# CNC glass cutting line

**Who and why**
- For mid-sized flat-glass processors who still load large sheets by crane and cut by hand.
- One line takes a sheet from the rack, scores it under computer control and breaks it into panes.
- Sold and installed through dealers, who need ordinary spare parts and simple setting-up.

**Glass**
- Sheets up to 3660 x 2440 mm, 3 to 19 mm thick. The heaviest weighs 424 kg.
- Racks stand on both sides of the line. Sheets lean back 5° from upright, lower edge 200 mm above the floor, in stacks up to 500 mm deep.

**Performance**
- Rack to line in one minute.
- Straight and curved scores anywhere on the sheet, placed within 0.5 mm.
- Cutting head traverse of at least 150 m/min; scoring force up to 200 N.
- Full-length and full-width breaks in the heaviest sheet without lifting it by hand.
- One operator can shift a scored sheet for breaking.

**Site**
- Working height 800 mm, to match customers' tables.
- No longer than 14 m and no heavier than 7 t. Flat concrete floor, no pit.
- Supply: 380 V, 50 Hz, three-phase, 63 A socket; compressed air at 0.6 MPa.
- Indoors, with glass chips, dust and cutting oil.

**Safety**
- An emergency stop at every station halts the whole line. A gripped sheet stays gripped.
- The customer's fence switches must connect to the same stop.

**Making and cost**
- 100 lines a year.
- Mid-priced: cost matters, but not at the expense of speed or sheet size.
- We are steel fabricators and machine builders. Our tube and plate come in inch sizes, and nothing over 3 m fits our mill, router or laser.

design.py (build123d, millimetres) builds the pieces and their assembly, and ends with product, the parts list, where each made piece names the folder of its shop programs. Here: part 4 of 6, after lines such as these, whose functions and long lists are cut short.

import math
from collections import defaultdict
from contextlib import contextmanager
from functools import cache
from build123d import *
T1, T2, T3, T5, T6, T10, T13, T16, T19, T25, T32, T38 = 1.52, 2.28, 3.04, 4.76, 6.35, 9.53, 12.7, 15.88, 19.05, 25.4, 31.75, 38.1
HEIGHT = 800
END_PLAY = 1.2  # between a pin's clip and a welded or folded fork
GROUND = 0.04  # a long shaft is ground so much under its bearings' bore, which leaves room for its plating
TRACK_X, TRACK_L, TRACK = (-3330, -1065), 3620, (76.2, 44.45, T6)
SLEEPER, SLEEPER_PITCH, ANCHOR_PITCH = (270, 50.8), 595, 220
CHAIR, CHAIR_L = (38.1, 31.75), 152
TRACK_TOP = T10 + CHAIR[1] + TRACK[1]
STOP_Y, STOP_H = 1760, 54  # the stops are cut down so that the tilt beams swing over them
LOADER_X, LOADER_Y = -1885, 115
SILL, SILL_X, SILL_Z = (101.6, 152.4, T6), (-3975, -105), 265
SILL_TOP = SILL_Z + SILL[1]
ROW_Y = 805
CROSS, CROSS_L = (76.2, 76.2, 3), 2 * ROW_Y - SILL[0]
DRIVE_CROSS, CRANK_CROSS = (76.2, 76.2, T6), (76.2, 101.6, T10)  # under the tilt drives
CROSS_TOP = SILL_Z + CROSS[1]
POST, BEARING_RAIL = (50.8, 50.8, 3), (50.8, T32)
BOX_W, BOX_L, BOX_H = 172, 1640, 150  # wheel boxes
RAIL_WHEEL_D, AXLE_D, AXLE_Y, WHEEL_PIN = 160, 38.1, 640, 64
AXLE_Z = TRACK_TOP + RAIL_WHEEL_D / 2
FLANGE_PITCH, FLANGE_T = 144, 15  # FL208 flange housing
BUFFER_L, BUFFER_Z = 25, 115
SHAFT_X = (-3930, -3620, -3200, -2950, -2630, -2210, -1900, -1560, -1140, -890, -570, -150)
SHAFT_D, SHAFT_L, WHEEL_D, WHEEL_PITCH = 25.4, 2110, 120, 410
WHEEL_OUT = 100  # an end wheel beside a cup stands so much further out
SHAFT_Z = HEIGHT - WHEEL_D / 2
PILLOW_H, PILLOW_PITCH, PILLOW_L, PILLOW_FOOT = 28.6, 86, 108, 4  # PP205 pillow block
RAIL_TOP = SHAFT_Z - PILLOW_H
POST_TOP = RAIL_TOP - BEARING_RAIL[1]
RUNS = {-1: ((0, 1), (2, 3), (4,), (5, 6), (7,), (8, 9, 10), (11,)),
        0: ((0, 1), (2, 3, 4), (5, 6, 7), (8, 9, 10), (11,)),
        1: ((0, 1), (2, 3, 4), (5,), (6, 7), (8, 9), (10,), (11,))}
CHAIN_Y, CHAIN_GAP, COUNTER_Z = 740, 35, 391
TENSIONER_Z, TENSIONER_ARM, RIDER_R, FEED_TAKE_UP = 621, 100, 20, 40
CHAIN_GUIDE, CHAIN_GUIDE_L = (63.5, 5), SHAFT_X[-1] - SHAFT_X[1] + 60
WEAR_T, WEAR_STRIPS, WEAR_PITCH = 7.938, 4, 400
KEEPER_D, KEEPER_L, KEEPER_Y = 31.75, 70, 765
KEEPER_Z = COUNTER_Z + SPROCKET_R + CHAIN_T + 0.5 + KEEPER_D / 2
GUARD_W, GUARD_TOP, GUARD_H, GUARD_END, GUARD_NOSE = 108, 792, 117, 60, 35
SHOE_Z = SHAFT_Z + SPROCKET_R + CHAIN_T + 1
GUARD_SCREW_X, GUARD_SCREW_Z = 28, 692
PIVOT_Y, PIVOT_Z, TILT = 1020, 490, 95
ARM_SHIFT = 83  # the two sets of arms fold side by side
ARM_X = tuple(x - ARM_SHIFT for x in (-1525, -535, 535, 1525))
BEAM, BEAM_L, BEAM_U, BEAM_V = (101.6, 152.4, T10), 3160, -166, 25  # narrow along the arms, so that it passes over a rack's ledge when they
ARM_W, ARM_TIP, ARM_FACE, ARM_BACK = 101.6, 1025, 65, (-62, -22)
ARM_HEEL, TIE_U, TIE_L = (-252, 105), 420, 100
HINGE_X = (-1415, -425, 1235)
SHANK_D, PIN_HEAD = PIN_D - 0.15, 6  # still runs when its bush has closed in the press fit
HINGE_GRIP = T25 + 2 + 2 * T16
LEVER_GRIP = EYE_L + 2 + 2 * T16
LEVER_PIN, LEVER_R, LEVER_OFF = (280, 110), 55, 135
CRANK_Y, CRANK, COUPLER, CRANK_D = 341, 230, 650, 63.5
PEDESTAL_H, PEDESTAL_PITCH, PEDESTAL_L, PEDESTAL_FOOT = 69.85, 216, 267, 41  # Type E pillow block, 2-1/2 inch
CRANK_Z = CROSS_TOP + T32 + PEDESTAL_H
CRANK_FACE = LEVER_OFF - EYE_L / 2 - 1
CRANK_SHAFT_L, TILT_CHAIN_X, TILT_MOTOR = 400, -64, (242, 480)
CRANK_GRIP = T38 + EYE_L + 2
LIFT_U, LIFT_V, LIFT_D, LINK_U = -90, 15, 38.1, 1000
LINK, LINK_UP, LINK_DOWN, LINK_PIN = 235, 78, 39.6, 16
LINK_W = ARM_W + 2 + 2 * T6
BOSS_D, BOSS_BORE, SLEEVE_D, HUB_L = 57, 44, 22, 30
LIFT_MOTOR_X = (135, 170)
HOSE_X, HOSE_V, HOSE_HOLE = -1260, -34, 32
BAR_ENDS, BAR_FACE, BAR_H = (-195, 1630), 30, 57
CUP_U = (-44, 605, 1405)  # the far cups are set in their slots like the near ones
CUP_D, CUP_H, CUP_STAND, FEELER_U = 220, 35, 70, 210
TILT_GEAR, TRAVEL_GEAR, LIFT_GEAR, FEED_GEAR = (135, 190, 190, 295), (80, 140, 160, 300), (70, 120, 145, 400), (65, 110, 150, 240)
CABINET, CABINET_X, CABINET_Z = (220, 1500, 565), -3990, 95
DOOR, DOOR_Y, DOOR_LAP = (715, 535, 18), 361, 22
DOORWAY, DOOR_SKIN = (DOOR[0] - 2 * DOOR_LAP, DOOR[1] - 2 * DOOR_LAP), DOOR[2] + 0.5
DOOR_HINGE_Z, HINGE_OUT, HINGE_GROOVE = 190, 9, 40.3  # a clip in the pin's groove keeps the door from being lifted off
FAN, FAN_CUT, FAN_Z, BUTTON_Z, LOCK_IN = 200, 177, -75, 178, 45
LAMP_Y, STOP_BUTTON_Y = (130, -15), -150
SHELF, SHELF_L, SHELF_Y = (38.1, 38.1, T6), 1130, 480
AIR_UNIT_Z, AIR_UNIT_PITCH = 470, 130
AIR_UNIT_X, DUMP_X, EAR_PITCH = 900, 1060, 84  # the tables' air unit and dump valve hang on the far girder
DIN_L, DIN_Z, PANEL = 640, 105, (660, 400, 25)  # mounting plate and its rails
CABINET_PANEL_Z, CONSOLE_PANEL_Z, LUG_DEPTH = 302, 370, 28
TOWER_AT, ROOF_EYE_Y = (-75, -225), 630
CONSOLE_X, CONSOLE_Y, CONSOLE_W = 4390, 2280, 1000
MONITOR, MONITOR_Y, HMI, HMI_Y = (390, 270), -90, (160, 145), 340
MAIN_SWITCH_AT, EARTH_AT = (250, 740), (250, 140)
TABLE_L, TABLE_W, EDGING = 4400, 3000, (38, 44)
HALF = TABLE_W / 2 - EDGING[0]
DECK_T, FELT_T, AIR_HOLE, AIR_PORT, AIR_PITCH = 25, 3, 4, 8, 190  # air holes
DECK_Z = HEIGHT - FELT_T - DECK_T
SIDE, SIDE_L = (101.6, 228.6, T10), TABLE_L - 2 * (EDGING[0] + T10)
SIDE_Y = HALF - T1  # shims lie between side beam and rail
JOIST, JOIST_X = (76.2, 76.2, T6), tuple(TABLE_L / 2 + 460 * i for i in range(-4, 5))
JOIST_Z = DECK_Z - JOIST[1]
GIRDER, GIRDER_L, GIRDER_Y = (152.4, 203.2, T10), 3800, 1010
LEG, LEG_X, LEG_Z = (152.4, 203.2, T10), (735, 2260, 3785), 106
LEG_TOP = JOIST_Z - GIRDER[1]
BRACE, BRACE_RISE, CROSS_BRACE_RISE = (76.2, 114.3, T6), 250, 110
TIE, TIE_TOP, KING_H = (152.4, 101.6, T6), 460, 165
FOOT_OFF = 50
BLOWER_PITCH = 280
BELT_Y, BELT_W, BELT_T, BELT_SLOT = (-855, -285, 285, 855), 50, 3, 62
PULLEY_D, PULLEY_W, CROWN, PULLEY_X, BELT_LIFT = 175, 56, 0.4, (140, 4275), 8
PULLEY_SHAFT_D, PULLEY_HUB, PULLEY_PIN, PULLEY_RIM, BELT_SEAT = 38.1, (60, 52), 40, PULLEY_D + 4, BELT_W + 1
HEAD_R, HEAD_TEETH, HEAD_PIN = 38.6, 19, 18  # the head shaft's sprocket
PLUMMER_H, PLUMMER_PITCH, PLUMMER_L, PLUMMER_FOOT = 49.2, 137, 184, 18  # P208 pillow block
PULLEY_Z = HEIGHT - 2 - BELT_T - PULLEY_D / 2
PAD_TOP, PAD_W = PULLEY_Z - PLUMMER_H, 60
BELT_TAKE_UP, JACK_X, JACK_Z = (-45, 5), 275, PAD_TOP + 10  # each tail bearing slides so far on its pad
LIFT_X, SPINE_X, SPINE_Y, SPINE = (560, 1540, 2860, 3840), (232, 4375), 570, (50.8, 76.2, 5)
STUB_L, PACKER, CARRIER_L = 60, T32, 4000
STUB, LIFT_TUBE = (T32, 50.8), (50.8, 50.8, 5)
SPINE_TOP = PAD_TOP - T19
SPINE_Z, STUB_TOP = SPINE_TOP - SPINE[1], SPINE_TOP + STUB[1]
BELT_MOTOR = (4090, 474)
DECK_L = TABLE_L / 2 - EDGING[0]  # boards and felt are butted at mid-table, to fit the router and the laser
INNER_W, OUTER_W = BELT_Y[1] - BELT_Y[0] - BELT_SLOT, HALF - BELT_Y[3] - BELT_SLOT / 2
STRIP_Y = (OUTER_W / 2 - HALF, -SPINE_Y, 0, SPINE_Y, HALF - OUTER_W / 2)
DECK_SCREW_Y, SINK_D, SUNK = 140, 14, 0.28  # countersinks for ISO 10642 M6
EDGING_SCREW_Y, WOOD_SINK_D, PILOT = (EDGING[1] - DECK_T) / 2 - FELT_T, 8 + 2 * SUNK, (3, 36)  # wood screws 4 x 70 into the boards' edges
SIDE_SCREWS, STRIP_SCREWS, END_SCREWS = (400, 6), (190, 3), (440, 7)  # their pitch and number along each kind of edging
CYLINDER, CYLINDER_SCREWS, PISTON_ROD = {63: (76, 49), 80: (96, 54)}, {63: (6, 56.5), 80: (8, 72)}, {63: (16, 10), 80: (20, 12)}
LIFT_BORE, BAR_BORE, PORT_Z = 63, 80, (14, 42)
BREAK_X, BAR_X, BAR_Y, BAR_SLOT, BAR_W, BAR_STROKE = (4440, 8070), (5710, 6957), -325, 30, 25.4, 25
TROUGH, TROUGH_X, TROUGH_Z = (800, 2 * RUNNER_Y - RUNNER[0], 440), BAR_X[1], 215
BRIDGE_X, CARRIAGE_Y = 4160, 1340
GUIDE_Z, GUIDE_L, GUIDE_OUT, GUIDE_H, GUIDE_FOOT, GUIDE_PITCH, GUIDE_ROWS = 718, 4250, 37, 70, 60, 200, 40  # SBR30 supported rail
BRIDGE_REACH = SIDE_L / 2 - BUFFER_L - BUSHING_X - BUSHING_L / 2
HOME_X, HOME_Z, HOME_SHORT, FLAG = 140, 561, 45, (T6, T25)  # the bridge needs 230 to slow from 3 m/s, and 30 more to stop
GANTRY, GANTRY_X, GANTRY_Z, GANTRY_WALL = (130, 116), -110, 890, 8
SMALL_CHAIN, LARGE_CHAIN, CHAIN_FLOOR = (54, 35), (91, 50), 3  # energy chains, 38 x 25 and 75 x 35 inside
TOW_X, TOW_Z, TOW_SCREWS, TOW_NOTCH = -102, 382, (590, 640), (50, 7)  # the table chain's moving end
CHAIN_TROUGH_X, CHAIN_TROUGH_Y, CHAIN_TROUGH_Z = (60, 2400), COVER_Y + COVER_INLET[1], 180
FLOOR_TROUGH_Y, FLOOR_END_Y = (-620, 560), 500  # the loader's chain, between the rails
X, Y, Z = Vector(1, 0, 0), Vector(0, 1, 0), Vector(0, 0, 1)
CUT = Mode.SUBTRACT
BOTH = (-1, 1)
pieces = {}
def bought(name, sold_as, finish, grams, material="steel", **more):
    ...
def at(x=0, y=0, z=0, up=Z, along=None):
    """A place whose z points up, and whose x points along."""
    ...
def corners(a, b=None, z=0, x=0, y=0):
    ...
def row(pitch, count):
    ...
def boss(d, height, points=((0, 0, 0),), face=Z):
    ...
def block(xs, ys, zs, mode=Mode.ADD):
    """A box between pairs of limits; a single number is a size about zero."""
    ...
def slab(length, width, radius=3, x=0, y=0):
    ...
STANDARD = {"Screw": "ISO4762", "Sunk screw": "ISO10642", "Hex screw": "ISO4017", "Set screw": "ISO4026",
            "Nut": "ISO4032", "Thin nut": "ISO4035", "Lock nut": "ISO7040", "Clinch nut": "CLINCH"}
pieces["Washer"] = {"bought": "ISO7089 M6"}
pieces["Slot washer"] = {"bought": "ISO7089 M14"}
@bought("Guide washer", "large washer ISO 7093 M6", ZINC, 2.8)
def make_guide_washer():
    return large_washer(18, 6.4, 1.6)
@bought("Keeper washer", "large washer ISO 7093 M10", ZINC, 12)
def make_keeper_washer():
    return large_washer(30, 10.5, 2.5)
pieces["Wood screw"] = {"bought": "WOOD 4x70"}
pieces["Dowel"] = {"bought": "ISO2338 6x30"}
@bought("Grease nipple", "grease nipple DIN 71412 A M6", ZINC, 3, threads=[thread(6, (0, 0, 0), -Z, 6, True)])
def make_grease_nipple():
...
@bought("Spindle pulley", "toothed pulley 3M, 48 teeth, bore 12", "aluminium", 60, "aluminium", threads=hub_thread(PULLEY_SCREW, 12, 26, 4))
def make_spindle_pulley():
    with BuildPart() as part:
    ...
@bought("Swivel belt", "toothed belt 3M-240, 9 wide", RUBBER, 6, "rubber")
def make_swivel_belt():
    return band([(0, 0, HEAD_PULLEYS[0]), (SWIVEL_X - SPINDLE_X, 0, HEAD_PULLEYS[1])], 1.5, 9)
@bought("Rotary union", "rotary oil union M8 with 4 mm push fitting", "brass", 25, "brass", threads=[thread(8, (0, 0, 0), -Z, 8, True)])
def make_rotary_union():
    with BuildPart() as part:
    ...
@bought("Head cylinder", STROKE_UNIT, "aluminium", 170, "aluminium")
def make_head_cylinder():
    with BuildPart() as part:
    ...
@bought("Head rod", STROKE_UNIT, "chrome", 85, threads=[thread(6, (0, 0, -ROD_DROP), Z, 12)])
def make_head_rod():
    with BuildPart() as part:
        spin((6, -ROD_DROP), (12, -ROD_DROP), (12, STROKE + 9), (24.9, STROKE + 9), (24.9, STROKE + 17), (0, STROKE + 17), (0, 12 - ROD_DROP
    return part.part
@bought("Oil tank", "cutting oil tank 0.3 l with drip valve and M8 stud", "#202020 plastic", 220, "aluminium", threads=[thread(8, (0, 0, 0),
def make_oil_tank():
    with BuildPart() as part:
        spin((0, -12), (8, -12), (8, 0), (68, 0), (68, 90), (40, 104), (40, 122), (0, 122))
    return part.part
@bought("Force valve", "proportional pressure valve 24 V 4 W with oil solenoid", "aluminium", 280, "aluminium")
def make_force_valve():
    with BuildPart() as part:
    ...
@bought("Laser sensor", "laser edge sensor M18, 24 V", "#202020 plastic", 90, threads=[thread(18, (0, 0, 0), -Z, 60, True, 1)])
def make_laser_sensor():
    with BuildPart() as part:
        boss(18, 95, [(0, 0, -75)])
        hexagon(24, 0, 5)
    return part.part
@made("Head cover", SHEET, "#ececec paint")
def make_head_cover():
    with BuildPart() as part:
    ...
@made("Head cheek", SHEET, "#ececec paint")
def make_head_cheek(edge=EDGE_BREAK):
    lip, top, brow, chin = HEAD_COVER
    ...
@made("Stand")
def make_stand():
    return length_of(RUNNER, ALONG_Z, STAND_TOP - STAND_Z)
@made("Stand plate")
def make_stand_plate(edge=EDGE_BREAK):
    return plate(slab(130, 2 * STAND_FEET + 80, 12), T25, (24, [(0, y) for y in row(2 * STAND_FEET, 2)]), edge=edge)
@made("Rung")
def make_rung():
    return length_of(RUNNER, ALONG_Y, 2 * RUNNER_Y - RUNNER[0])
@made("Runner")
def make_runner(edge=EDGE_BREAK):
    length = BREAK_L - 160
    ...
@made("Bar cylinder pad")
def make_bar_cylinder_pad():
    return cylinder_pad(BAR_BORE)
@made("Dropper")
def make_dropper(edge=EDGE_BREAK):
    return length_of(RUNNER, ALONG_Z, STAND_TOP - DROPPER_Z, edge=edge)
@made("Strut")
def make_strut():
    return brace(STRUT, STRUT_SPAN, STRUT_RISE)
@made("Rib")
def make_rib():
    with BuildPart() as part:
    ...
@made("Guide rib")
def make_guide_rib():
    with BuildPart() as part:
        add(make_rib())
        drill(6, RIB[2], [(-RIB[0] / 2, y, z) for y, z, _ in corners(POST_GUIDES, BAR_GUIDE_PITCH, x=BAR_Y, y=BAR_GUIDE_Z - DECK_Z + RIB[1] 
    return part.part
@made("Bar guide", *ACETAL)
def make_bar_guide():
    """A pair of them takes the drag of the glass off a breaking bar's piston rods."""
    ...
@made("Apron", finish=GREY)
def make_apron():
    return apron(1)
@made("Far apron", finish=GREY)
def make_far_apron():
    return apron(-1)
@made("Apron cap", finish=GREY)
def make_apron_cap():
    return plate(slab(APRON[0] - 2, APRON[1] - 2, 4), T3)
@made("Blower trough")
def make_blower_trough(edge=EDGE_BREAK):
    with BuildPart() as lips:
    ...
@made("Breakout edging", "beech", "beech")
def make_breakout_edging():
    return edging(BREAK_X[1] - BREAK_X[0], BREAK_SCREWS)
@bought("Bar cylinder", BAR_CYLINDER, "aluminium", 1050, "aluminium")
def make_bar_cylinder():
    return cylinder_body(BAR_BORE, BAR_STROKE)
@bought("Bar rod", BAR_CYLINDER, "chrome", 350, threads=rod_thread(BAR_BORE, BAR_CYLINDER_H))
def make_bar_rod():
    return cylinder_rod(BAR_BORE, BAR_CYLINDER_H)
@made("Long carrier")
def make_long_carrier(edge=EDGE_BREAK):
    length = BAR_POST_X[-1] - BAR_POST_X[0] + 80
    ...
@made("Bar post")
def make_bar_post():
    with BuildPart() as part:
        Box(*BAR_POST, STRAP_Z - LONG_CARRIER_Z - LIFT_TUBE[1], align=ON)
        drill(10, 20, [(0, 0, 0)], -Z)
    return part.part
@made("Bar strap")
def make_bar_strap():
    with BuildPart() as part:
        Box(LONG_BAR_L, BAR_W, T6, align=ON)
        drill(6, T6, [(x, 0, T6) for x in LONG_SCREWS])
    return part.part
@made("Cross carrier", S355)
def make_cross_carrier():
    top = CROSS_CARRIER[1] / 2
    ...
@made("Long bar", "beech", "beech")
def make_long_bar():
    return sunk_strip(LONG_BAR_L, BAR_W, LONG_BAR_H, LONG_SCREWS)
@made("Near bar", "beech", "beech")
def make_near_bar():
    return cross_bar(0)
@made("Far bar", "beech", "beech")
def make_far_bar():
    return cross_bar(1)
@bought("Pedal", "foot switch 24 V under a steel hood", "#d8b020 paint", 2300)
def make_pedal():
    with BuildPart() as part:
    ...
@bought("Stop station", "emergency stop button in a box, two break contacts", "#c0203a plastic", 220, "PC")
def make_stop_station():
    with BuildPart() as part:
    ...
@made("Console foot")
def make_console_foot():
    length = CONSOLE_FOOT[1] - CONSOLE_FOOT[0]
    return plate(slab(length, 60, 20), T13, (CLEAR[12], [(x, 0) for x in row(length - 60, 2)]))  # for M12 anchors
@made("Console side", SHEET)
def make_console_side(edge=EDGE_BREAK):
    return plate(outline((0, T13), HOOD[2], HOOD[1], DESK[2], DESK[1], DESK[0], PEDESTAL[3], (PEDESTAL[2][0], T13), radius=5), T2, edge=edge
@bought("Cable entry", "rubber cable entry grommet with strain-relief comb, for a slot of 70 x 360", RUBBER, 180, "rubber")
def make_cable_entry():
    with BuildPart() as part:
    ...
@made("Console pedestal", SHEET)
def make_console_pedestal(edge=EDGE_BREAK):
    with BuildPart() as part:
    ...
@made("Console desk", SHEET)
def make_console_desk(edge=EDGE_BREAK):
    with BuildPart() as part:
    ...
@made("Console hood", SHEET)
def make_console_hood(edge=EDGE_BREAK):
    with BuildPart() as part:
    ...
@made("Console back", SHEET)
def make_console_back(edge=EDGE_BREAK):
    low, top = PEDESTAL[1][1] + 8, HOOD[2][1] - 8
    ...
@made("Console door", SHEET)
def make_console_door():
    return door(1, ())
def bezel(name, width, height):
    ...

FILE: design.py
@bought("Monitor", "panel computer 15.4 inch, 24 V 45 W", "#46525e plastic", 3800, "ABS")
def make_monitor():
    with BuildPart() as part:
        bezel("Monitor", *MONITOR)
        block(MONITOR[0] - 36, MONITOR[1] - 10, (6, 16))
        block(331, 207, (13, 16), CUT)
    return part.part


@bought("Touch panel", "touch panel 5.7 inch, 24 V 8 W", "#1f8a68 plastic", 600, "ABS")
def make_touch_panel():
    with BuildPart() as part:
        bezel("Touch panel", *HMI)
        block(HMI[0] - 30, HMI[1] - 24, (6, 10))
    return part.part


@bought("Keyboard", "panel keyboard, USB", "#1c1c1e plastic", 900, "ABS")
def make_keyboard():
    with BuildPart() as part:
        bezel("Keyboard", 490, 160)
        for y in row(26, 5):
            block(440, (y - 10, y + 10), (6, 13))
    return part.part


@bought("Trackball", "panel mouse, USB", "#1c1c1e plastic", 150, "ABS")
def make_trackball():
    with BuildPart() as part:
        extrude(slab(56, 100, 26), 30)
        fillet(part.edges().group_by(Axis.Z)[-1], 18)
        bezel("Trackball", 82, 40)
    return part.part


BUTTON_GRID = [(x, y, 6) for x in row(60, 4) for y in row(65, 3)]


@bought("Button panel", "operator panel 24 V with twelve push buttons, key switch and emergency stop", "#c9ccc4 plastic", 1200, "ABS")
def make_button_panel():
    with BuildPart() as part:
        bezel("Button panel", 310, 320)
        boss(28, 14, BUTTON_GRID)
        boss(40, 30, [(90, 125, 6)])
    return part.part


# ---------------------------------------------------------------- places, joins and order of assembly

places, bodies = defaultdict(list), defaultdict(list, floor=[])
order, joins, joints, loops, couples, stops, drives, cables, mounted = ([] for _ in range(9))
bench = [order]


def fitter(body, frame=Location()):
    """Gives put(piece, place, way, travel, join=copies), which fits a copy, or a list of them, to that body. The way is a direction, a list of moves or a word; without one it comes along its own z."""
    def put(piece, place=Location(), way=None, travel=150, **held):
        spots, names = place if isinstance(place, list) else [place], []
        for spot in spots:
            places[piece].append(frame * spot)
            names.append(f"{piece}-{len(places[piece])}")
        bodies[body].extend(names)
        for how, others in held.items():
            joins.extend([name, other, how] for name in names for other in ([others] if isinstance(others, str) else others))
        if isinstance(way, str):
            bench[-1].append({"put": list(names), "in_place": way})
        elif isinstance(way, list):
            bench[-1].append({"put": list(names), "path": [toward(frame, move) for move in way]})
        else:
            ways = [tuple(toward(frame, way) if way else toward(frame * spot, Z)) for spot in spots]
            bench[-1].extend({"put": [n for n, w in zip(names, ways) if w == each], "from": each, "travel": travel} for each in dict.fromkeys(ways))
        return names if isinstance(place, list) else names[0]
    return put


def point(frame, x=0, y=0, z=0):
    return [round(v, 3) for v in (frame * Pos(x, y, z)).position]


def toward(frame, way):
    return [round(v, 6) for v in (frame * Pos(way)).position - frame.position]


@contextmanager
def aside(name, way, travel, last=None):
    """What is put inside is built on the bench, and goes in as one, with a last move sideways if one is given."""
    bench.append([])
    yield
    steps = bench.pop()
    move = {"path": [list(last), list(way * travel)]} if last else {"from": list(way), "travel": travel}
    bench[-1].extend([{"group": name, "steps": steps}, {"put": ["@" + name], **move}])


def with_last(count=1):
    """The last copies are parts of the bought unit before them, and come with it."""
    for _ in range(count):
        step = bench[-1].pop()
        bench[-1][-1]["put"].extend(step["put"])


def screws(put, d, length, face, points, z=0, kind="Screw", travel=None, way=None):
    name = f"{kind} M{d}x{length}"
    pieces[name] = {"bought": f"{STANDARD[kind]} M{d}x{length}"}
    return put(name, [face * Pos(p[0], p[1], z) for p in points], way, travel or length + 15)


def set_screws(put, hubs, z, shaft=SHAFT_D - GROUND, d=8, length=10):
    name = f"Set screw M{d}x{length}"
    pieces[name] = {"bought": f"{STANDARD['Set screw']} M{d}x{length}"}
    return put(name, [hub * at(0, shaft / 2 + length, z, Y) for hub in hubs], travel=length + 15)


def nuts(put, d, spots, kind="Nut", travel=50, **held):
    pieces[f"{kind} M{d}"] = {"bought": f"{STANDARD[kind]} M{d}"}
    return put(f"{kind} M{d}", spots, travel=travel, **held)


def bolts(put, d, length, face, points, above, below):
    """Screws through what lies above and below the face, into lock nuts that are held up from underneath."""
    nuts(put, d, [face * at(x, y, -below, -Z) for x, y in points], "Lock nut", 100, way=-Z)
    screws(put, d, length, face, points, above)


def fit_chain_end(put, piece, place, size, sheet=None):
    """An energy chain's end bracket, screwed to a tapped plate or bolted through a sheet of that thickness."""
    put(piece, place, travel=60)
    if sheet:
        bolts(put, 6, 16, place, bracket_screws(size), CHAIN_FLOOR, sheet)
    else:
        screws(put, 6, 8, place, bracket_screws(size), CHAIN_FLOOR)


def joint(name, kind, on, frame, span=None, **more):
    """The body of that name moves about or along the frame's z."""
    joints.append({"name": name, "type": kind, "on": on, "moves": name, "at": point(frame), "axis": toward(frame, Z), **({"range": span} if span else {}), **more})


def drive(name, by, rated, peak, speed, **more):
    drives.append({"joint": name, "by": by, "rated": rated, "peak": peak, "speed": speed, **more})


def chain_drive(follows, leads, driven, driver, chain):
    couples.append({"follows": follows, "drive": leads, "between": [driven, driver], "belt": chain})


WORLD, LOADER = Location(), Pos(0, LOADER_Y, 0)
BRIDGE = Pos(BRIDGE_X, 0, 0)
CARRIAGE = BRIDGE * Pos(GANTRY_X, CARRIAGE_Y, 0)
CONSOLE = Pos(CONSOLE_X, CONSOLE_Y, 0)
SIDES = ("near", "far")
FLIP = Rot(180, 0, 0)


def fit_track():
    put = fitter("floor")
    for x in TRACK_X:
        chairs = []
        for y in row(SLEEPER_PITCH, 7):
            mounted.append(put("Sleeper", at(x, y)))
            chairs.append(put("Rail chair", at(x, y, T10 + CHAIR[1] / 2), weld=mounted[-1]))
        rail = put("Floor rail", at(x, 0, TRACK_TOP - TRACK[1] / 2), weld=chairs)
        put("Rail stop", [at(x, s * STOP_Y, TRACK_TOP, Y * s, X * -s) for s in BOTH], Z, weld=rail)
    mounted.append(put("Floor trough", at(SHAFT_X[5], sum(FLOOR_TROUGH_Y) / 2)))
    end = at(SHAFT_X[5], FLOOR_END_Y, T2, Z, Y)
    put("Chain pad", end, weld=mounted[-1])
    fit_chain_end(put, "Floor chain", end * Pos(0, 0, T6), SMALL_CHAIN)


DRIVE_BAYS = ((2, 3), (8, 9))  # the shafts over each tilt drive's cross members
TRAVEL_FACE = SHAFT_X[7] - CROSS[0] / 2 - T10
FEED_FACE = CHAIN_Y + 4 - FEED_REACH
GUIDE_TOP = at((SHAFT_X[1] + SHAFT_X[-1]) / 2, CHAIN_Y - CHAIN_GAP / 2 - 2, CROSS_TOP + CHAIN_GUIDE[1])
KEEPERS = [at(counter_x(run), KEEPER_Y, KEEPER_Z, -Y) for run in RUNS[1][1:-1]]
TOW_PAD = at(SHAFT_X[5], FLOOR_END_Y, SILL_Z, -Z, Y)


def pivot(k):
    """The tilt axis of the near (0) or far (1) arms, on the loader."""
    return Pos(LOADER_X, 0, 0) * Rot(0, 0, 180 * k) * Pos(0, -PIVOT_Y, PIVOT_Z)


def weld_chassis():
    put = fitter("travel", LOADER)
    sills = {s: put(name, at(sum(SILL_X) / 2, s * ROW_Y, SILL_Z + SILL[1] / 2)) for s, name in zip(BOTH, ("Sill", "Drive sill"))}
    for s in BOTH:
        put("Sill cap", [at(x, s * ROW_Y, SILL_Z + SILL[1] / 2, X * end) for x, end in zip(SILL_X, BOTH)], weld=sills[s])
    heavy = {i: kind for bay in DRIVE_BAYS for i, kind in zip(bay, (("Drive member", DRIVE_CROSS), ("Crank member", CRANK_CROSS)))}
    cross = {}
    for i, x in enumerate(SHAFT_X):
        piece, size = heavy.get(i, ("Cross member", CROSS))
        if i != 6:
            cross[i] = put(piece, at(x, 0, CROSS_TOP - size[1] / 2), travel=200, weld=sills.values())
    put("Idler boss", [at(counter_x(run), CROSS_L / 2, COUNTER_Z, -Y) for run in RUNS[1][1:]], Y, weld=sills[1])
    put("Chain guide", GUIDE_TOP, [Y * -20, Z * 200], weld=list(cross.values())[1:])
    put("Keeper lug", [place * Pos(0, 0, -T10) for place in KEEPERS], Z, weld=sills[1])
    put("Chain pad", TOW_PAD, weld=cross[5])
    for x, out in zip(TRACK_X, (-X, X)):
        box = put("Wheel box", at(x, 0, SILL_Z, -Z, out), weld=sills.values())
        put("Wheel box end", [at(x, s * BOX_L / 2, BUFFER_Z, Y * s, X * -s) for s in BOTH], weld=box)
    put("Travel motor plate", at(TRAVEL_FACE, -AXLE_Y, AXLE_Z, X), -Z, weld=cross[7])
    put("Feed motor plate", at(middle_x(RUNS[1][0]), FEED_FACE + T10, COUNTER_Z, -Y), Z, 200, weld=[cross[0], cross[1]])
    put("Vacuum shelf", [at(middle_x(RUNS[1][0]), y, CROSS_TOP) for y in VACUUM_Y.values()], weld=[cross[0], cross[1]])
    for k, (bay, s) in enumerate(zip(DRIVE_BAYS, BOTH)):
        for i in bay:
            pad = put("Pedestal pad", at(SHAFT_X[i], s * CRANK_Y, CROSS_TOP), weld=cross[i])
            put("Pedestal stop", [at(SHAFT_X[i], s * CRANK_Y + y, CROSS_TOP + T32 + T19 / 2) for y in row(PEDESTAL_L + T25 + 1, 2)], weld=pad)
        put("Tilt motor plate", at(SHAFT_X[bay[1]] + CROSS[0] / 2, -s * TILT_MOTOR[0], TILT_MOTOR[1], X), Z, weld=cross[bay[1]])
        put("Hinge bracket", [pivot(k) * at(x + dx - T16 / 2, up=X) for x in HINGE_X for dx in row(HINGE_GRIP - T16, 2)], Z, weld=sills[s])
    put("Earth stud", at(SHAFT_X[0], DOOR_Y, CROSS_TOP), weld=cross[0])
    arms = []
    for y in row(2 * SHELF_Y, 2):
        hanger = put("Shelf hanger", at(SHAFT_X[0], y, (SILL_Z + CABINET_Z) / 2), -X, weld=cross[0])
        arms.append(put("Shelf arm", at(sum(SHELF_X) / 2, y, CABINET_Z - SHELF[1] / 2), -X, weld=hanger))
    put("Shelf bar", at(SHELF_X[0] - SHELF[0] / 2, 0, CABINET_Z - SHELF[1] / 2), -X, weld=arms)
    for s, runs in RUNS.items():
        for run in runs:
            posts = [put("Tensioner post" if s > 0 and i == run[0] else "Side post", at(SHAFT_X[i], s * ROW_Y, (SILL_TOP + POST_TOP) / 2), weld=sills[s]) if s else
                     put("Middle post", at(SHAFT_X[i], 0, (CROSS_TOP + POST_TOP) / 2), weld=cross[i]) for i in sorted({run[0], run[-1]})]
            put(f"Bearing rail {offsets(run)[-1]}", at(SHAFT_X[run[0]], s * ROW_Y, RAIL_TOP - BEARING_RAIL[1] / 2), weld=posts)

def fit_running_gear():
    put = fitter("travel", LOADER)
    reach = STOP_Y - BOX_L / 2 - T10 - BUFFER_L
    joint("travel", "slide", "floor", LOADER * at(LOADER_X, 0, AXLE_Z, Y), [-reach - LOADER_Y, reach - LOADER_Y], lifts_off=True)
    fit_chain_end(put, "Chain end", TOW_PAD * Pos(0, 0, T6), SMALL_CHAIN)
    put("Wear strip", [GUIDE_TOP * Pos(x, 0, 0) for x in WEAR_X], travel=450)
    screws(put, 6, 12, GUIDE_TOP, [(x + dx, 0) for x in WEAR_X for dx in row(WEAR_PITCH, 3)], WEAR_T - SUNK, "Sunk screw")
    for k, s in enumerate(BOTH):
        name, y = f"{SIDES[k]} axle", s * AXLE_Y
        turning = fitter(name, LOADER)
        joint(name, "hinge", "travel", LOADER * at(sum(TRACK_X) / 2, y, AXLE_Z, X))
        hubs = [at(x, y, AXLE_Z, way, -Z) for x, way in zip(TRACK_X, (X, -X))]
        wheels = [turning(piece, hub, -Z, 220) for piece, hub in zip(("Rail wheel", "Plain wheel"), hubs)]
        axle = turning("Axle", at(sum(TRACK_X) / 2, y, AXLE_Z, X, -Z), travel=3500)
        shaft_step = bench[-1].pop()
        for face in (at(x + side * BOX_W / 2, y, AXLE_Z, X * side) for x in TRACK_X for side in BOTH):
            put("Flange bearing", face, -Z)
            turning("Flange ring", face * Pos(0, 0, 18), -Z, clamp=axle)
            with_last()
            bolts(put, 14, 40, face, [(x, 0) for x in row(FLANGE_PITCH, 2)], FLANGE_T, T6)
        if s < 0:
            face = at(TRAVEL_FACE, y, AXLE_Z, -X, Y)
            unit = [put("Travel gearmotor", face, -Z, 250), turning("Travel output", face, clamp=axle)]
            with_last()
            screws(put, 10, 25, face * FLIP, gear_holes(TRAVEL_GEAR), T10)
            drive("travel", unit, 2000, 2000, 145, brake=True)  # the wheels' grip is the limit
        bench[-1].append(shaft_step)
        for hub, wheel in zip(hubs, wheels):
            turning("Spring pin", hub * at(0, 0, WHEEL_PIN, X), press=[wheel, axle])
        buffers = put("Buffer", [at(x, s * (BOX_L / 2 + T10), BUFFER_Z, Y * s) for x in TRACK_X])
        stops.append({"joint": "travel", "at": s * reach - LOADER_Y, "between": [buffers[0], f"Rail stop-{k + 1}"]})
        couples.append({"follows": name, "drive": "travel", "between": [wheels[0], "Floor rail-1"], "friction": True})


def crank_pin(tilt):
    """Where the lever's pin and the crank's pin stand at that tilt of the near arms."""
    lever, centre = Vector(0, -PIVOT_Y, PIVOT_Z) + Vector(0, *LEVER_PIN).rotate(Axis.X, tilt), Vector(0, -CRANK_Y, CRANK_Z)
    span = (lever - centre).length
    turn = math.degrees(math.acos((span ** 2 + CRANK ** 2 - COUPLER ** 2) / (2 * span * CRANK)))
    return lever, centre + (lever - centre).rotate(Axis.X, -turn) * (CRANK / span), centre


def big_pin(put, piece, place, grip, way=None, **held):
    """A pin of 50 through plates that are centred on the place."""
    put(piece, place * Pos(0, 0, grip / 2), way, grip + 12, **held)
    put("Shim ring", place * FLIP * Pos(0, 0, grip / 2 + 0.15), travel=15)
    put("Circlip", place * FLIP * Pos(0, 0, grip / 2 + END_PLAY + 0.1), travel=15)
    put("Grease nipple", place * Pos(0, 0, grip / 2 + PIN_HEAD), travel=15)


def fit_tilt_drive(k):
    side, s, x = SIDES[k], 1 - 2 * k, SHAFT_X[DRIVE_BAYS[k][1]]
    put, crank, coupler, pinion = (fitter(body, LOADER) for body in ("travel", f"{side} crank", f"{side} coupler", f"{side} tilt pinion"))
    lever, pin, centre = (Vector(x, s * p.Y, p.Z) for p in crank_pin(TILT * (1 - k)))
    hub, eye = at(*centre, X, pin - centre), at(*(pin + X * LEVER_OFF), X, lever - pin)
    face = at(x + CROSS[0] / 2 + T16, s * TILT_MOTOR[0], TILT_MOTOR[1], X, Y * s)
    seats = [at(SHAFT_X[i], centre.Y, CRANK_Z, -X, -Y) for i in DRIVE_BAYS[k]]
    with aside(f"{side} crank set", Z, 600):
        shaft = crank("Crank shaft", hub)
        web = crank("Crank", hub * Pos(0, 0, CRANK_FACE - T38), weld=shaft)
        put("Pedestal", seats[1], travel=400)
        crank("Pedestal ring", seats[1], clamp=shaft)
        with_last()
        sprocket = crank("Crank sprocket", hub * at(0, 0, TILT_CHAIN_X, -Z), travel=320, clamp=shaft)
        put("Pedestal", seats[0])
        crank("Pedestal ring", seats[0], clamp=shaft)
        with_last()
        with aside(f"{side} coupler set", X, 150):
            rod = coupler("Coupler rod", eye * at(COUPLER / 2, up=X))
            ends = [eye, eye * Pos(COUPLER, 0, 0) * Rot(0, 0, 180)]
            eyes = [coupler("Coupler eye", end, Vector(toward(end, -X)), weld=rod) for end in ends]
            for end, seat in zip(ends, eyes):
                coupler("Eye bush", end, press=seat)
        big_pin(crank, "Crank pin", hub * Pos(CRANK, 0, CRANK_FACE - T38 + CRANK_GRIP / 2), CRANK_GRIP, press=web)
    for seat in seats:
        screws(put, 16, 65, at(*seat.position), [(0, y) for y in row(PEDESTAL_PITCH, 2)], PEDESTAL_FOOT - PEDESTAL_H)
    wheel = at(x + TILT_CHAIN_X, s * TILT_MOTOR[0], TILT_MOTOR[1], X)
    unit = [put("Tilt gearmotor", face, travel=140), pinion("Tilt output", at(*face.position, X))]
    with_last()
    screws(put, 16, 45, face * FLIP, gear_holes(TILT_GEAR), T16)
    small = pinion("Tilt pinion", wheel, -X, 70)
    set_screws(pinion, [wheel], 32, 60, 10, 20)
    chain = put("Tilt chain", at(x + TILT_CHAIN_X, centre.Y, CRANK_Z, X * s, Y * s), "threaded")
    joint(f"{side} crank", "hinge", "travel", LOADER * hub)
    joint(f"{side} coupler", "hinge", f"{side} crank", LOADER * eye)
    joint(f"{side} tilt pinion", "hinge", "travel", LOADER * face)
    loops.append({"between": [f"{side} coupler", f"{side} tilt"], "at": point(LOADER * eye, COUPLER), "axis": [1, 0, 0]})
    chain_drive(f"{side} tilt pinion", f"{side} crank", small, sprocket, chain)
    drive(f"{side} tilt", unit, 6500, 12000, 9, brake=True)


def fit_conveyor():
    put, sprockets = fitter("travel", LOADER), {}
    for name, y in VACUUM_Y.items():
        shelf = at(middle_x(RUNS[1][0]), y, CROSS_TOP + T6)
        put(name, shelf, travel=450)
        bolts(put, 8, 25, shelf, [(x, 0) for x in row(VACUUM_PITCH, 2)], 6, T6)
    counters = []
    for n, run in enumerate(RUNS[1]):
        name, hub = f"idler {n}" if n else "loader wheels", at(counter_x(run), CHAIN_Y, COUNTER_Z, -Y)
        turning = fitter(name, LOADER)
        joint(name, "hinge", "travel", LOADER * hub * FLIP)
        if n:
            counters.append((name, turning("Idler sprocket", hub, Z, 400)))
            put("Shoulder screw", at(counter_x(run), CROSS_L / 2, COUNTER_Z, -Y), travel=90)
        else:
            face = at(counter_x(run), FEED_FACE, COUNTER_Z, -Y)
            counters.append((name, turning("Motor sprocket", hub, Z, 400)))
            drive(name, [put("Feed gearmotor", face * Rot(0, 0, -90), travel=90), turning("Feed output", face)], 115, 170, 420)
            with_last()
            screws(put, 8, 25, face * FLIP, gear_holes(FEED_GEAR), T10)
            set_screws(turning, [hub], CHAIN_GAP / 2, 25)
    chain = put("Long chain", at(counter_x(RUNS[1][0]), CHAIN_Y - CHAIN_GAP, COUNTER_Z, -Y), "threaded")
    for place in KEEPERS:
        put("Chain keeper", place, travel=30)
        put("Keeper washer", place * Pos(0, 0, KEEPER_L), travel=30)
        screws(put, 10, 80, place, [(0, 0)], KEEPER_L + 2.5)
    for name, idler in counters[1:]:
        chain_drive(name, "loader wheels", idler, counters[0][1], chain)
    for i, x in enumerate(SHAFT_X):
        name, out = f"wheel shaft {i + 1}", {1: -1, 2: 1}.get(i % 3, 0)
        turning, on_shaft = fitter(name, LOADER), lambda y, s: at(x, y, SHAFT_Z, Y * s, X * -s)
        joint(name, "hinge", "travel", LOADER * on_shaft(0, 1))
        with aside(f"shaft set {i + 1}", Z, 200):
            shaft, hubs = turning("Long wheel shaft" if out else "Wheel shaft", on_shaft(out * WHEEL_OUT / 2, 1)), []
            for s in (0, -1, 1):
                ys = [s * y for y in row(WHEEL_PITCH, 6)[3:]] if s else []
                for y in ys[:2]:
                    hubs.append(on_shaft(y, s))
                    turning("Conveyor wheel", hubs[-1], travel=1200 - abs(y))
                if s > 0:
                    sprockets[i] = turning("Sprocket", on_shaft(CHAIN_Y, 1), travel=460)
                put("Pillow block", on_shaft(s * ROW_Y, s or 1), travel=1200 - abs(s) * ROW_Y)
                turning("Pillow ring", on_shaft(s * ROW_Y, s or 1), clamp=shaft)
                with_last()
                for y in ys[2:]:
                    hubs.append(on_shaft(y + s * WHEEL_OUT * (s == out), s))
                    turning("Conveyor wheel", hubs[-1])
            set_screws(turning, hubs, HUB_SCREW)
            set_screws(turning, [on_shaft(CHAIN_Y, 1)], SPROCKET_SCREW)
        screws(put, 10, 20, at(x, 0, RAIL_TOP), [(dx, y) for dx in row(PILLOW_PITCH, 2) for y in row(ROW_Y, 3)], PILLOW_FOOT)
    return counters, sprockets


def fit_wheel_chains(counters, sprockets):
    put = fitter("travel", LOADER)
    for run, (name, counter) in zip(RUNS[1], counters):
        hub, like = at(counter_x(run), CHAIN_Y, COUNTER_Z, -Y), run
        if len(run) == 1:  # single shafts all take the last one's chain, which leans from idler to shaft
            hub, like = hub * Rot(0, 0, math.degrees(math.atan2(counter_x(run) - middle_x(run), SHAFT_Z - COUNTER_Z))), RUNS[1][-1]
        chain = put(f"Wheel chain {offsets(run)[-1]}", hub, "threaded")
        post = at(SHAFT_X[run[0]], ROW_Y - POST[1] / 2, TENSIONER_Z, -Y)
        rider = Vector(point(hub, *chain_way(like, tensioner_swing(like))[-1][:2])) - post.position
        put("Chain tensioner", at(*post.position, -Y, Vector(rider.X, 0, rider.Z)), [Y * -60, X * 70, Z * 400])
        screws(put, 8, 16, post * FLIP, [(0, 0)], POST[2], travel=80)
        for i in run:
            chain_drive(f"wheel shaft {i + 1}", name, sprockets[i], counter, chain)
    for piece, line, run in (("Long guard", 1, (2, 3, 4)), ("Middle guard", 1, (6, 7)), ("Short guard", 1, (8, 9)), ("Middle guard", 0, (6, 7)),
                             ("Bearing guard", -1, (4,)), ("Bearing guard", -1, (7,)), ("Bearing guard", -1, (10,))):
        s = line or 1
        cheek = line * ROW_Y + s * (BEARING_RAIL[0] / 2 + T1)
        place = at(middle_x(run) - GUARD_NOSE / 2 * (s < 0), cheek - s * GUARD_W / 2, GUARD_TOP, -Z, X * s)
        if len(run) == 3:
            with aside("long guard set", Z, 150):
                put("Chain shoe", at(SHAFT_X[run[1]], CHAIN_Y, SHOE_Z, Z, Y), -Z, weld=put(piece, place))
        else:
            put(piece, place, Z)
        screws(put, 5, 10, at(middle_x(run), cheek, GUARD_SCREW_Z, Y * s), [(x, 0) for x in row(offsets(run)[-1] + 2 * GUARD_SCREW_X, 2)])


def tilt_frame(k):
    return LOADER * pivot(k) * Rot(TILT * (1 - k), 0, 0)


def link_place(x, u):
    return at(x, u, LIFT_V, X) * Rot(0, 0, LINK_UP)


def bar_place(x):
    return Pos(*point(link_place(x, LIFT_U), LINK))


def link_pin(put, place):
    put("Link pin", place * FLIP * Pos(0, 0, LINK_W / 2), travel=LINK_W + 15)
    put("E-clip", place * Pos(0, 0, LINK_W / 2 + END_PLAY + 0.025) * Rot(0, 0, 180), Vector(toward(place, X)), 30)


def fit_arms(k):
    side, frame = SIDES[k], tilt_frame(k)
    tilt, lift = f"{side} tilt", f"{side} lift"
    put, lifting = fitter(tilt, frame), fitter(lift, frame)
    lever_x = (1 - 2 * k) * (SHAFT_X[DRIVE_BAYS[k][1]] + LEVER_OFF - LOADER_X)
    face = at(LIFT_MOTOR_X[k] - LIFT_GEAR[1] / 2, LIFT_U, LIFT_V, X)
    heel = Vector(0, BEAM_U - ARM_HEEL[0], ARM_HEEL[1] - BEAM_V - 10)
    joint(tilt, "hinge", "travel", frame * at(up=X), [-TILT * (1 - k), TILT * k])
    joint(lift, "hinge", tilt, frame * at(0, LIFT_U, LIFT_V, X), [LINK_DOWN - LINK_UP, 0])
    with aside(f"{side} arm set", Z, 700, Y * (130 if k else -400)):
        beam = put("Tilt beam", at(-ARM_SHIFT, BEAM_U - BEAM[0] / 2, BEAM_V - BEAM[1] / 2))
        for s in BOTH:
            put("Beam cap", at(s * BEAM_L / 2 - ARM_SHIFT, BEAM_U - BEAM[0] / 2, BEAM_V - BEAM[1] / 2, X * s), weld=beam)
        lugs = put("Hinge lug", [at(x - T25 / 2, up=X) for x in HINGE_X], Y, weld=beam)
        plates = put("Lever plate", [at(lever_x + dx - T16 / 2, up=X) for dx in row(LEVER_GRIP - T16, 2)], Z, weld=beam)
        put("Lift motor plate", face * Pos(0, 0, -T10), Y, weld=beam)
        put("Lever web", at(lever_x, up=X), Z, weld=plates)
        arms, bosses = [put("Arm cheek", [at(x + dx - T5 / 2, up=X) for dx in row(ARM_W - T5, 2)], Z, weld=beam) for x in ARM_X], []
        for x, arm in zip(ARM_X, arms):
            put("Arm back", at(*(Vector(x, BEAM_U, ARM_BACK[0]) + ARM_RUN / 2), X.cross(ARM_RUN).normalized()), -Z, weld=arm)
            put("Arm tie", at(x, TIE_U, ARM_FACE - T5), weld=arm)
            put("Heel plate", at(*(Vector(x, BEAM_U, ARM_HEEL[1]) - heel / 2), X.cross(heel).normalized()) * Pos(0, 0, -T5), weld=arm)
            bosses.append(put("Shaft boss", at(x, LIFT_U, LIFT_V, X), -X, 110, weld=arm))
        for x, lug in zip(HINGE_X, lugs):
            put("Hinge bush", at(x, up=X), travel=35, press=lug)
        put("Beam grommet", [at(x, BEAM_U, HOSE_V, Y) for x in (*ARM_X, HOSE_X)], travel=20, snap=beam)
        hubs = []
        for x, arm, seat in zip(ARM_X, arms, bosses):
            put("Shaft bush", at(x, LIFT_U, LIFT_V, X), -X, 110, press=seat)
            put("Grease nipple", at(x, LIFT_U, LIFT_V + BOSS_D / 2), travel=15)
            put("Link sleeve", at(x, LINK_U, LIFT_V, X), press=arm)
            with aside(f"{side} lever {len(hubs) + 1}", toward(frame, Z), 200):
                lever = lifting("Lift lever", link_place(x, LIFT_U))
                hubs.append(lifting("Lever hub", link_place(x + HUB_X, LIFT_U), weld=lever))
        unit = [put("Lift gearmotor", face, Z, 250), lifting("Lift output", face)]
        with_last()
        screws(put, 10, 25, face * FLIP, gear_holes(LIFT_GEAR), T10)
        shaft = lifting("Lift shaft", link_place(0, LIFT_U), travel=3300, clamp=unit[1])
        for n, (x, hub) in enumerate(zip(ARM_X, hubs), 1):
            bar, upper, place = f"{side} bar {n}", f"{side} link {n}", bar_place(x)
            on_bar, on_link = fitter(bar, frame * place), fitter(upper, frame)
            lifting("Spring pin", link_place(x + HUB_X, LIFT_U) * at(up=X), travel=70, press=[hub, shaft])
            with aside(f"{side} cup bar {n}", toward(frame, Z), 200):
                channel_bar = on_bar("Cup bar")
                on_bar("Link sleeve", [at(0, u, 0, X) for u in (0, LINK_U - LIFT_U)], press=channel_bar)
                on_bar("Cup stem", [at(0, u, BAR_FACE) for u in CUP_U])
                feelers = [FEELER_U] * (n in (2, 3))
                for u in feelers:
                    on_bar("Feeler", at(0, u, BAR_FACE))
                nuts(on_bar, 20, [at(0, u, BAR_FACE - T5, -Z) for u in (*CUP_U, *feelers)])
                on_bar("Suction cup", [at(0, u, BAR_FACE + CUP_STAND) for u in CUP_U])
            link_pin(lifting, link_place(x, LIFT_U) * Pos(LINK, 0, 0))
            on_link("Upper link", link_place(x, LINK_U), Y, 700)
            for reach in (0, LINK):
                link_pin(on_link, link_place(x, LINK_U) * Pos(reach, 0, 0))
            joint(bar, "hinge", lift, frame * place * at(up=X))
            joint(upper, "hinge", tilt, frame * link_place(x, LINK_U))
            loops.append({"between": [upper, bar], "at": point(frame * link_place(x, LINK_U), LINK), "axis": [1, 0, 0]})
    for x in HINGE_X:
        big_pin(fitter("travel", LOADER), "Hinge pin", pivot(k) * at(x, up=-X), HINGE_GRIP)
    big_pin(put, "Coupler pin", at(lever_x, *LEVER_PIN, -X), LEVER_GRIP, [X * (-LEVER_GRIP - 12), Y * 60, Z * 400])
    drive(lift, unit, 1400, 2200, 7, brake=True)


def fit_mounting_plate(put, panel, way, travel, wall):
    with aside(f"mounting plate {len(places['Mounting plate']) + 1}", way, travel):
        sheet = put("Mounting plate", panel, weld=wall)
        nuts(put, 5, [panel * Pos(p) for p in corners(DIN_L - 30, 2 * DIN_Z, T2)], "Clinch nut", press=sheet)


def fit_switchgear(put, panel, *rows):
    """Rails and devices on a mounting plate."""
    for z, devices in zip((DIN_Z, -DIN_Z), rows):
        face = panel * Rot(0, 180, 0) * Pos(0, z, 0)
        rail = put("DIN rail", face, travel=450)
        screws(put, 5, 10, face, [(x, 0) for x in row(DIN_L - 30, 2)], 1)
        for name, x in devices:
            put(name, face * Pos(x, 0, 0), travel=450, snap=rail)


SWITCHGEAR = (("Breakers", -238), ("Contactors", -105), ("Starters", -8), ("Power supply", 78), ("Safety relay", 141), ("Controller", 244))


def door_hinges(doorway, s):
    return [doorway * at(-DOOR_SKIN, s * (DOOR[0] / 2 + HINGE_OUT), z) for z in row(2 * DOOR_HINGE_Z, 2)]


def fit_door(piece, on, doorway, s, *controls):
    """Hangs a door before a doorway that looks toward -x, with its hinges on side s; controls are (piece, y)."""
    name, lock_name = piece.lower(), f"{piece.lower()} lock"
    put, outside, hinges = fitter(name, doorway), lambda y, z: at(-DOOR_SKIN, y, z, -X, Y * -s), door_hinges(WORLD, s)
    lock = outside(s * (LOCK_IN - DOOR[0] / 2), 0)
    with aside(f"{name} set", Vector(toward(doorway, -X)), 200, Z * 50):
        leaf = put(piece, at(-DOOR_SKIN, up=X))
        put("Hinge cap", hinges, Y * s, weld=leaf)
        put("Earth stud", at(T1 - DOOR_SKIN, s * EARTH_AT[0], -EARTH_AT[1], X), weld=leaf)
    fitter(on, doorway)("Hinge clip", [hinge * Pos(0, 0, HINGE_GROOVE + 0.025) for hinge in hinges], -X, 30)
    barrel = put("Lock body", lock, snap=leaf)  # lock, lamps, button and switch are held by ring nuts
    through_fan_hole = [X * 42, outside(0, FAN_Z).position - lock.position, X * -200]
    cam = fitter(lock_name, doorway)("Lock cam", lock, through_fan_hole)
    put("Filter fan", outside(0, FAN_Z), snap=leaf)
    for control, y in controls:
        put(control, outside(y, BUTTON_Z), snap=leaf)
    joint(name, "hinge", on, doorway * at(*hinges[0].position, Z * -s), [0, 110], after={lock_name: 90}, holds_by="hand")
    joint(lock_name, "hinge", name, doorway * lock, holds_by=[barrel, cam])


def fit_cabinet():
    frame = LOADER * Pos(CABINET_X, 0, CABINET_Z)
    put, (depth, width, height) = fitter("travel", frame), CABINET
    panels = [at(-T1 - PANEL[2], s * DOOR_Y, CABINET_PANEL_Z, X) for s in BOTH]
    end = at(-depth / 2, T2 - width / 2, 0, -Y)
    doorways = {s: Pos(-depth - T2, s * DOOR_Y, height / 2) for s in BOTH}
    with aside("cabinet", -X, 400):
        shell = put("Cabinet shell")
        put("Lifting eye", [at(-(depth + T3) / 2, y, height, X) for y in row(2 * ROOF_EYE_Y, 2)], Z, weld=shell)
        for panel in panels:
            fit_mounting_plate(put, panel, -X, 250, shell)
        put("Earth stud", at(-depth / 2, DOOR_Y + EARTH_AT[0], T1), weld=shell)
        with aside("near end wall set", -Y, 150):
            near = put("Near end wall", end, weld=shell)
            nuts(put, 5, [end * at(x, AIR_UNIT_Z, 0, -Z) for x in row(AIR_UNIT_PITCH, 2)], "Clinch nut", press=near)
        ends = [near, put("Far end wall", at(-depth / 2, width / 2, 0, -Y), Y, weld=shell)]
        front = put("Cabinet front", at(-depth, 0, height / 2, -X), weld=[shell, *ends])
        put("Hinge post", [hinge for s in BOTH for hinge in door_hinges(doorways[s], s)], -X, weld=front)
        for piece, nut, ys in (("Cable gland", "Gland nut", GLAND_Y.values()), ("Supply gland", "Supply gland nut", [SUPPLY_GLAND_Y])):
            put(piece, [at(0, y, GLAND_Z, X) for y in ys], travel=30)
            put(nut, [at(-T1, y, GLAND_Z, -X) for y in ys], [X * -60, Z * 30, X * -200])
        put("Signal tower", at(*TOWER_AT, height), snap=shell)  # held by its ring nut
        fit_switchgear(put, panels[0], [("Breakers", 150), ("Starters", -50), ("Starters", -170), ("Braking resistor", -265), ("Braking resistor", 270)],
                       [("Inverter", x) for x in row(210, 3)])
        fit_switchgear(put, panels[1], SWITCHGEAR, [("Inverter", -180), ("Terminals", 30), ("Terminals", 210)])
        put("Air unit", end * Pos(0, AIR_UNIT_Z, T2))
        screws(put, 5, 10, end, [(x, AIR_UNIT_Z) for x in row(AIR_UNIT_PITCH, 2)], T2 + 3)
    screws(put, 6, 12, at(), [(x - CABINET_X, y) for x in CABINET_SCREW_X for y in row(2 * SHELF_Y, 2)], T1)
    fit_door("Switch door", "travel", frame * doorways[-1], -1, ("Main switch", 0))
    fit_door("Lamp door", "travel", frame * doorways[1], 1, *[("Pilot lamp", y) for y in LAMP_Y], ("Stop button", STOP_BUTTON_Y))


def fit_feet(put, spots, plate_z):
    nuts(put, 24, [at(x, y, plate_z, -Z) for x, y in spots], "Thin nut")
    mounted.extend(put("Levelling foot", [at(x, y) for x, y in spots], -Z))  # the tables only stand on their feet, unbolted


def fit_deck(put, name, place, layout):
    board = put(f"{name} deck", place)
    screws(put, 6, 35, place, layout[1], DECK_T - SUNK, "Sunk screw")
    put(f"{name} felt", place * Pos(0, 0, DECK_T), glue=board)


def fit_edging(put, piece, x, y, out, spots):
    place = at(x, y, HEIGHT - EDGING[1] / 2, out, Z.cross(out)) * Pos(0, 0, EDGING[0] / 2)
    put(piece, place, Z)
    put("Wood screw", [place * Pos(along, EDGING_SCREW_Y, EDGING[0] / 2 - SUNK) for along in row(*spots)], travel=85)


def fit_cylinder(kind, body, place, way):
    unit = [fitter("floor")(f"{kind} cylinder", place, way, 300), fitter(body)(f"{kind} rod", place)]
    with_last()
    bore, stroke, length = (LIFT_BORE, BELT_LIFT, 65) if kind == "Lift" else (BAR_BORE, BAR_STROKE, 90)
    screw, pitch = CYLINDER_SCREWS[bore]
    screws(fitter("floor"), screw, length, place, corners(pitch), CYLINDER[bore][1] + stroke)
    return unit


def sloped(start, way, span, rise):
    """The place of a brace that climbs from start along way."""
    run = way * span + Z * rise
    return at(*(Vector(start) + run / 2), run.cross(Z.cross(way)).normalized(), run)


BLOWER = at(LEG_X[1] + 300, 0, TIE_TOP - TIE[1] - KING_H, Z, -Y)
BREAK_BLOWER = at(TROUGH_X, 0, TROUGH_Z + T3, Z, -Y)


def table_side(k):
    return Pos(TABLE_L / 2, 0, 0) * Rot(0, 0, 180 * k)


def fit_table_frame():
    put = fitter("floor")
    with aside("scoring frame", Z, 300):
        legs, low = {}, LEG_Z + BRACE[1] / 2 + 4
        for x in LEG_X:
            for s in BOTH:
                legs[x, s] = put("Leg", at(x, s * GIRDER_Y, (LEG_Z + LEG_TOP) / 2))
                put("Foot plate", at(x, s * GIRDER_Y, LEG_Z - T25, Z, X * s), -Z, weld=legs[x, s])
            tie = put("Cross tie", at(x, 0, TIE_TOP - TIE[1] / 2), weld=[legs[x, s] for s in BOTH])
            king = put("King post", at(x, 0, TIE_TOP - TIE[1] - KING_H / 2), -Z, weld=tie)
            put("Cylinder pad", [at(x, y, TIE_TOP) for y in row(2 * SPINE_Y, 2)], weld=tie)
            if x == LEG_X[1]:
                put("Blower shelf", BLOWER * Pos(0, 0, -T6), -Z, weld=king)
                continue
            for s in BOTH:
                put("Cross brace", sloped((x, s * (GIRDER_Y - LEG[1] / 2), low), Y * -s, CROSS_SPAN, CROSS_BRACE_RISE), X, weld=[legs[x, s], king])
        girders = []
        for s in BOTH:
            for x, way in zip(LEG_X[::2], (X, -X)):
                start = (x + way.X * LEG[0] / 2, s * (GIRDER_Y + 48), low)
                put("Long brace", sloped(start, way, BRACE_SPAN, BRACE_RISE), Y * s, weld=[legs[x, s], legs[LEG_X[1], s]])
            girders.append(put("Girder", at(TABLE_L / 2, s * GIRDER_Y, JOIST_Z - GIRDER[1] / 2), weld=[legs[x, s] for x in LEG_X]))
        joists = [put("Middle joist" if x == TABLE_L / 2 else "Joist", at(x, 0, DECK_Z - JOIST[1] / 2), weld=girders) for x in JOIST_X]
        arms = [put("Trough arm", at(x, sum(TROUGH_ARM_Y) / 2, CHAIN_TROUGH_Z - POST[1] / 2), Y, weld=legs[x, 1]) for x in LEG_X[:2]]
        put("Chain trough", at(0, CHAIN_TROUGH_Y, CHAIN_TROUGH_Z), weld=arms)
        for k, piece in enumerate(("Side beam", "Far side beam")):
            on_side = fitter("floor", table_side(k))
            beam = on_side(piece, at(0, SIDE[0] / 2 - SIDE_Y, DECK_Z - SIDE[1] / 2), -Y, weld=joists)
            on_side("Side cap", [at(x - T10 / 2, -HALF - GUIDE_OUT, GUIDE_Z, X) * Rot(0, 180, 0) * Pos(0, 0, -T10) for x in row(SIDE_L + T10, 2)], -Y, 200, weld=beam)
            ledge = on_side("Drip strip", at(0, -HALF - 14, DECK_Z - SIDE[1] - T6 / 2), -Z, weld=beam)
            on_side("Limit flag", [at(x, -HOME_FLAG_Y, DECK_Z - SIDE[1] + FLAG[1] / 2) for x in row(2 * BRIDGE_REACH - HOME_SHORT, 2)], -Y, weld=ledge)
        on_side("Spigot", at(SPIGOT_X, SIDE[0] / 2 - SIDE_Y, DECK_Z - SIDE[1], -Z), weld=beam)
        put("Earth stud", at(LEG_X[2] + LEG[0] / 2, GIRDER_Y, EARTH_AT[1], X), weld=legs[LEG_X[2], 1])
        fit_feet(put, [(x, s * (GIRDER_Y + FOOT_OFF)) for x, s in legs], LEG_Z - T25)
    for piece, middle, pitch, ear in (("Air unit", AIR_UNIT_X, AIR_UNIT_PITCH, 3), ("Dump valve", DUMP_X, EAR_PITCH, 4)):
        face = at(TABLE_L / 2 + middle, GIRDER_Y + GIRDER[0] / 2, JOIST_Z - GIRDER[1] / 2, Y, -X)
        put(piece, face)
        screws(put, 5, 12, face, [(x, 0) for x in row(pitch, 2)], ear)
    fit_chain_end(put, "Table chain", at(TABLE_L / 2 + TOW_X, CHAIN_TROUGH_Y, CHAIN_TROUGH_Z + T2), LARGE_CHAIN, T2)
    put("Blower", BLOWER, X, 500)
    bolts(put, 8, 25, BLOWER, [(x, 0) for x in row(BLOWER_PITCH, 2)], 6, T6)


BELT_FACE = at(BELT_MOTOR[0], SPINE_Y - SPINE[0] / 2, BELT_MOTOR[1], Y, -X)


def fit_belt_lift():
    """Two spines slide in under the joists, and the frame of belt carriers is let down between the joists and screwed to them."""
    put, spines = fitter("belt lift"), row(2 * SPINE_Y, 2)
    units = [fit_cylinder("Lift", "belt lift", at(x, y, TIE_TOP + T13), -X) for x in LEG_X for y in spines]
    joint("belt lift", "slide", "floor", at(TABLE_L / 2, 0, SPINE_Z), [0, BELT_LIFT])
    drive("belt lift", units[0], 11200, 11200, 40)
    for side, y in zip(SIDES, spines):
        with aside(f"{side} spine set", X, 4400):
            spine = put("Spine", at(0, y, SPINE_Z + SPINE[1] / 2))
            put("Stub", [at(x, y, STUB_TOP) for x in LIFT_X], weld=spine)
            pads = [put(piece, at(x, y, SPINE_TOP), weld=spine) for piece, x in zip(("Tail pad", "Head pad"), PULLEY_X)]
            put("Jack lug", at(JACK_X, y, JACK_Z, X), Z, weld=[spine, pads[0]])
            if y > 0:
                put("Belt motor plate", BELT_FACE * Pos(0, 0, -T10), -Y, weld=spine)
            nuts(put, 12, at(JACK_X + T16, y, JACK_Z, X))
            screws(put, 12, 120, at(PULLEY_X[0] + PLUMMER_L / 2, y, JACK_Z, X), [(0, 0)], 120, "Hex screw")  # pushes the tail bearing outward
    screws(put, 10, 20, at(z=SPINE_Z), [(x, y) for x in LEG_X for y in spines], SPINE[2], travel=100)
    seats, top = [(x, y) for x in LIFT_X for y in spines], STUB_TOP + T3 + LIFT_TUBE[1]
    put("Lift shim", [at(*seat, STUB_TOP) for seat in seats])
    with aside("carrier frame", Z, 300):
        packers = []
        for x in LIFT_X:
            cross = put("Lift tube", at(x, 0, top - LIFT_TUBE[1] / 2))
            packers.append(put("Packer", [at(x, y, top + PACKER / 2) for y in BELT_Y], weld=cross))
        for y, under in zip(BELT_Y, zip(*packers)):
            put("Belt carrier", at(sum(PULLEY_X) / 2, y, top + PACKER + T19 / 2), weld=under)
    screws(put, 10, 25, at(z=STUB_TOP + T3), seats, LIFT_TUBE[2], travel=100)


def fit_belts():
    put, turning, hub = fitter("belt lift"), fitter("table belts"), BELT_FACE * Pos(0, 0, 4 - FEED_REACH)
    drive("table belts", [put("Feed gearmotor", BELT_FACE * Rot(0, 0, 180), travel=90), turning("Feed output", BELT_FACE)], 115, 170, 420)
    with_last()
    screws(put, 8, 25, BELT_FACE * FLIP, gear_holes(FEED_GEAR), T10)
    small = turning("Motor sprocket", hub, -Y)
    set_screws(turning, [hub], CHAIN_GAP / 2, 25)
    joint("table belts", "hinge", "belt lift", hub)
    pulleys = {}
    for name, piece, x in zip(("tail shaft", "head shaft"), ("Pulley shaft", "Head shaft"), PULLEY_X):
        turning, on_shaft = fitter(name), lambda y: at(x, y, PULLEY_Z, Y * math.copysign(1, y), X * -math.copysign(1, y))
        joint(name, "hinge", "belt lift", on_shaft(0))

        def pinned(wheel, y, pin):
            copy = turning(wheel, on_shaft(y), travel=1000 - abs(y))
            turning("Spring pin", on_shaft(y) * at(0, 0, pin, Y), press=[copy, shaft])
            return copy

        with aside(f"{name} set", Z, 250, X * math.copysign(40, x - TABLE_L / 2)):
            shaft = turning(piece, on_shaft(0))
            for s in BOTH:
                pinned("Belt pulley", s * BELT_Y[2], PULLEY_PIN)
                if s > 0 and x > TABLE_L / 2:
                    sprocket = pinned("Head sprocket", BELT_CHAIN_Y, HEAD_PIN)
                put("Pulley bearing", on_shaft(s * SPINE_Y), travel=400)
                turning("Pulley ring", on_shaft(s * SPINE_Y), clamp=shaft)
                with_last()
                pulleys[name] = pinned("Belt pulley", s * BELT_Y[3], PULLEY_PIN)
    feet, (tail, head) = [p[:2] for p in corners(PLUMMER_PITCH, 2 * SPINE_Y)], (at(x, 0, PAD_TOP) for x in PULLEY_X)
    screws(put, 14, 35, head, feet, PLUMMER_FOOT)
    screws(put, 14, 60, tail, feet, PLUMMER_FOOT)
    put("Slot washer", [tail * at(x, y, -T19, -Z) for x, y in feet], travel=50)
    nuts(put, 14, [tail * at(x, y, -T19 - 2.5, -Z) for x, y in feet], "Lock nut", 100)
    chain = put("Belt chain", at(*hub.position, -Y), "threaded")
    belts = put("Table belt", [at(PULLEY_X[0], y, PULLEY_Z, -Y) for y in BELT_Y], "threaded")
    chain_drive("head shaft", "table belts", sprocket, small, chain)
    chain_drive("tail shaft", "head shaft", pulleys["tail shaft"], pulleys["head shaft"], belts[-1])


def fit_scoring_deck():
    for k in (0, 1):
        put = fitter("floor", table_side(k))
        for y in STRIP_Y:
            name = "Outer" if abs(y) > BELT_Y[3] else "Inner"
            fit_deck(put, name, at(-DECK_L / 2, y, DECK_Z), strip(INNER_W))
            fit_edging(put, f"{name} edging", -DECK_L, y, -X, STRIP_SCREWS)
        for s in BOTH:
            fit_edging(put, "Side edging", -TABLE_L / 4, s * HALF, Y * s, SIDE_SCREWS)
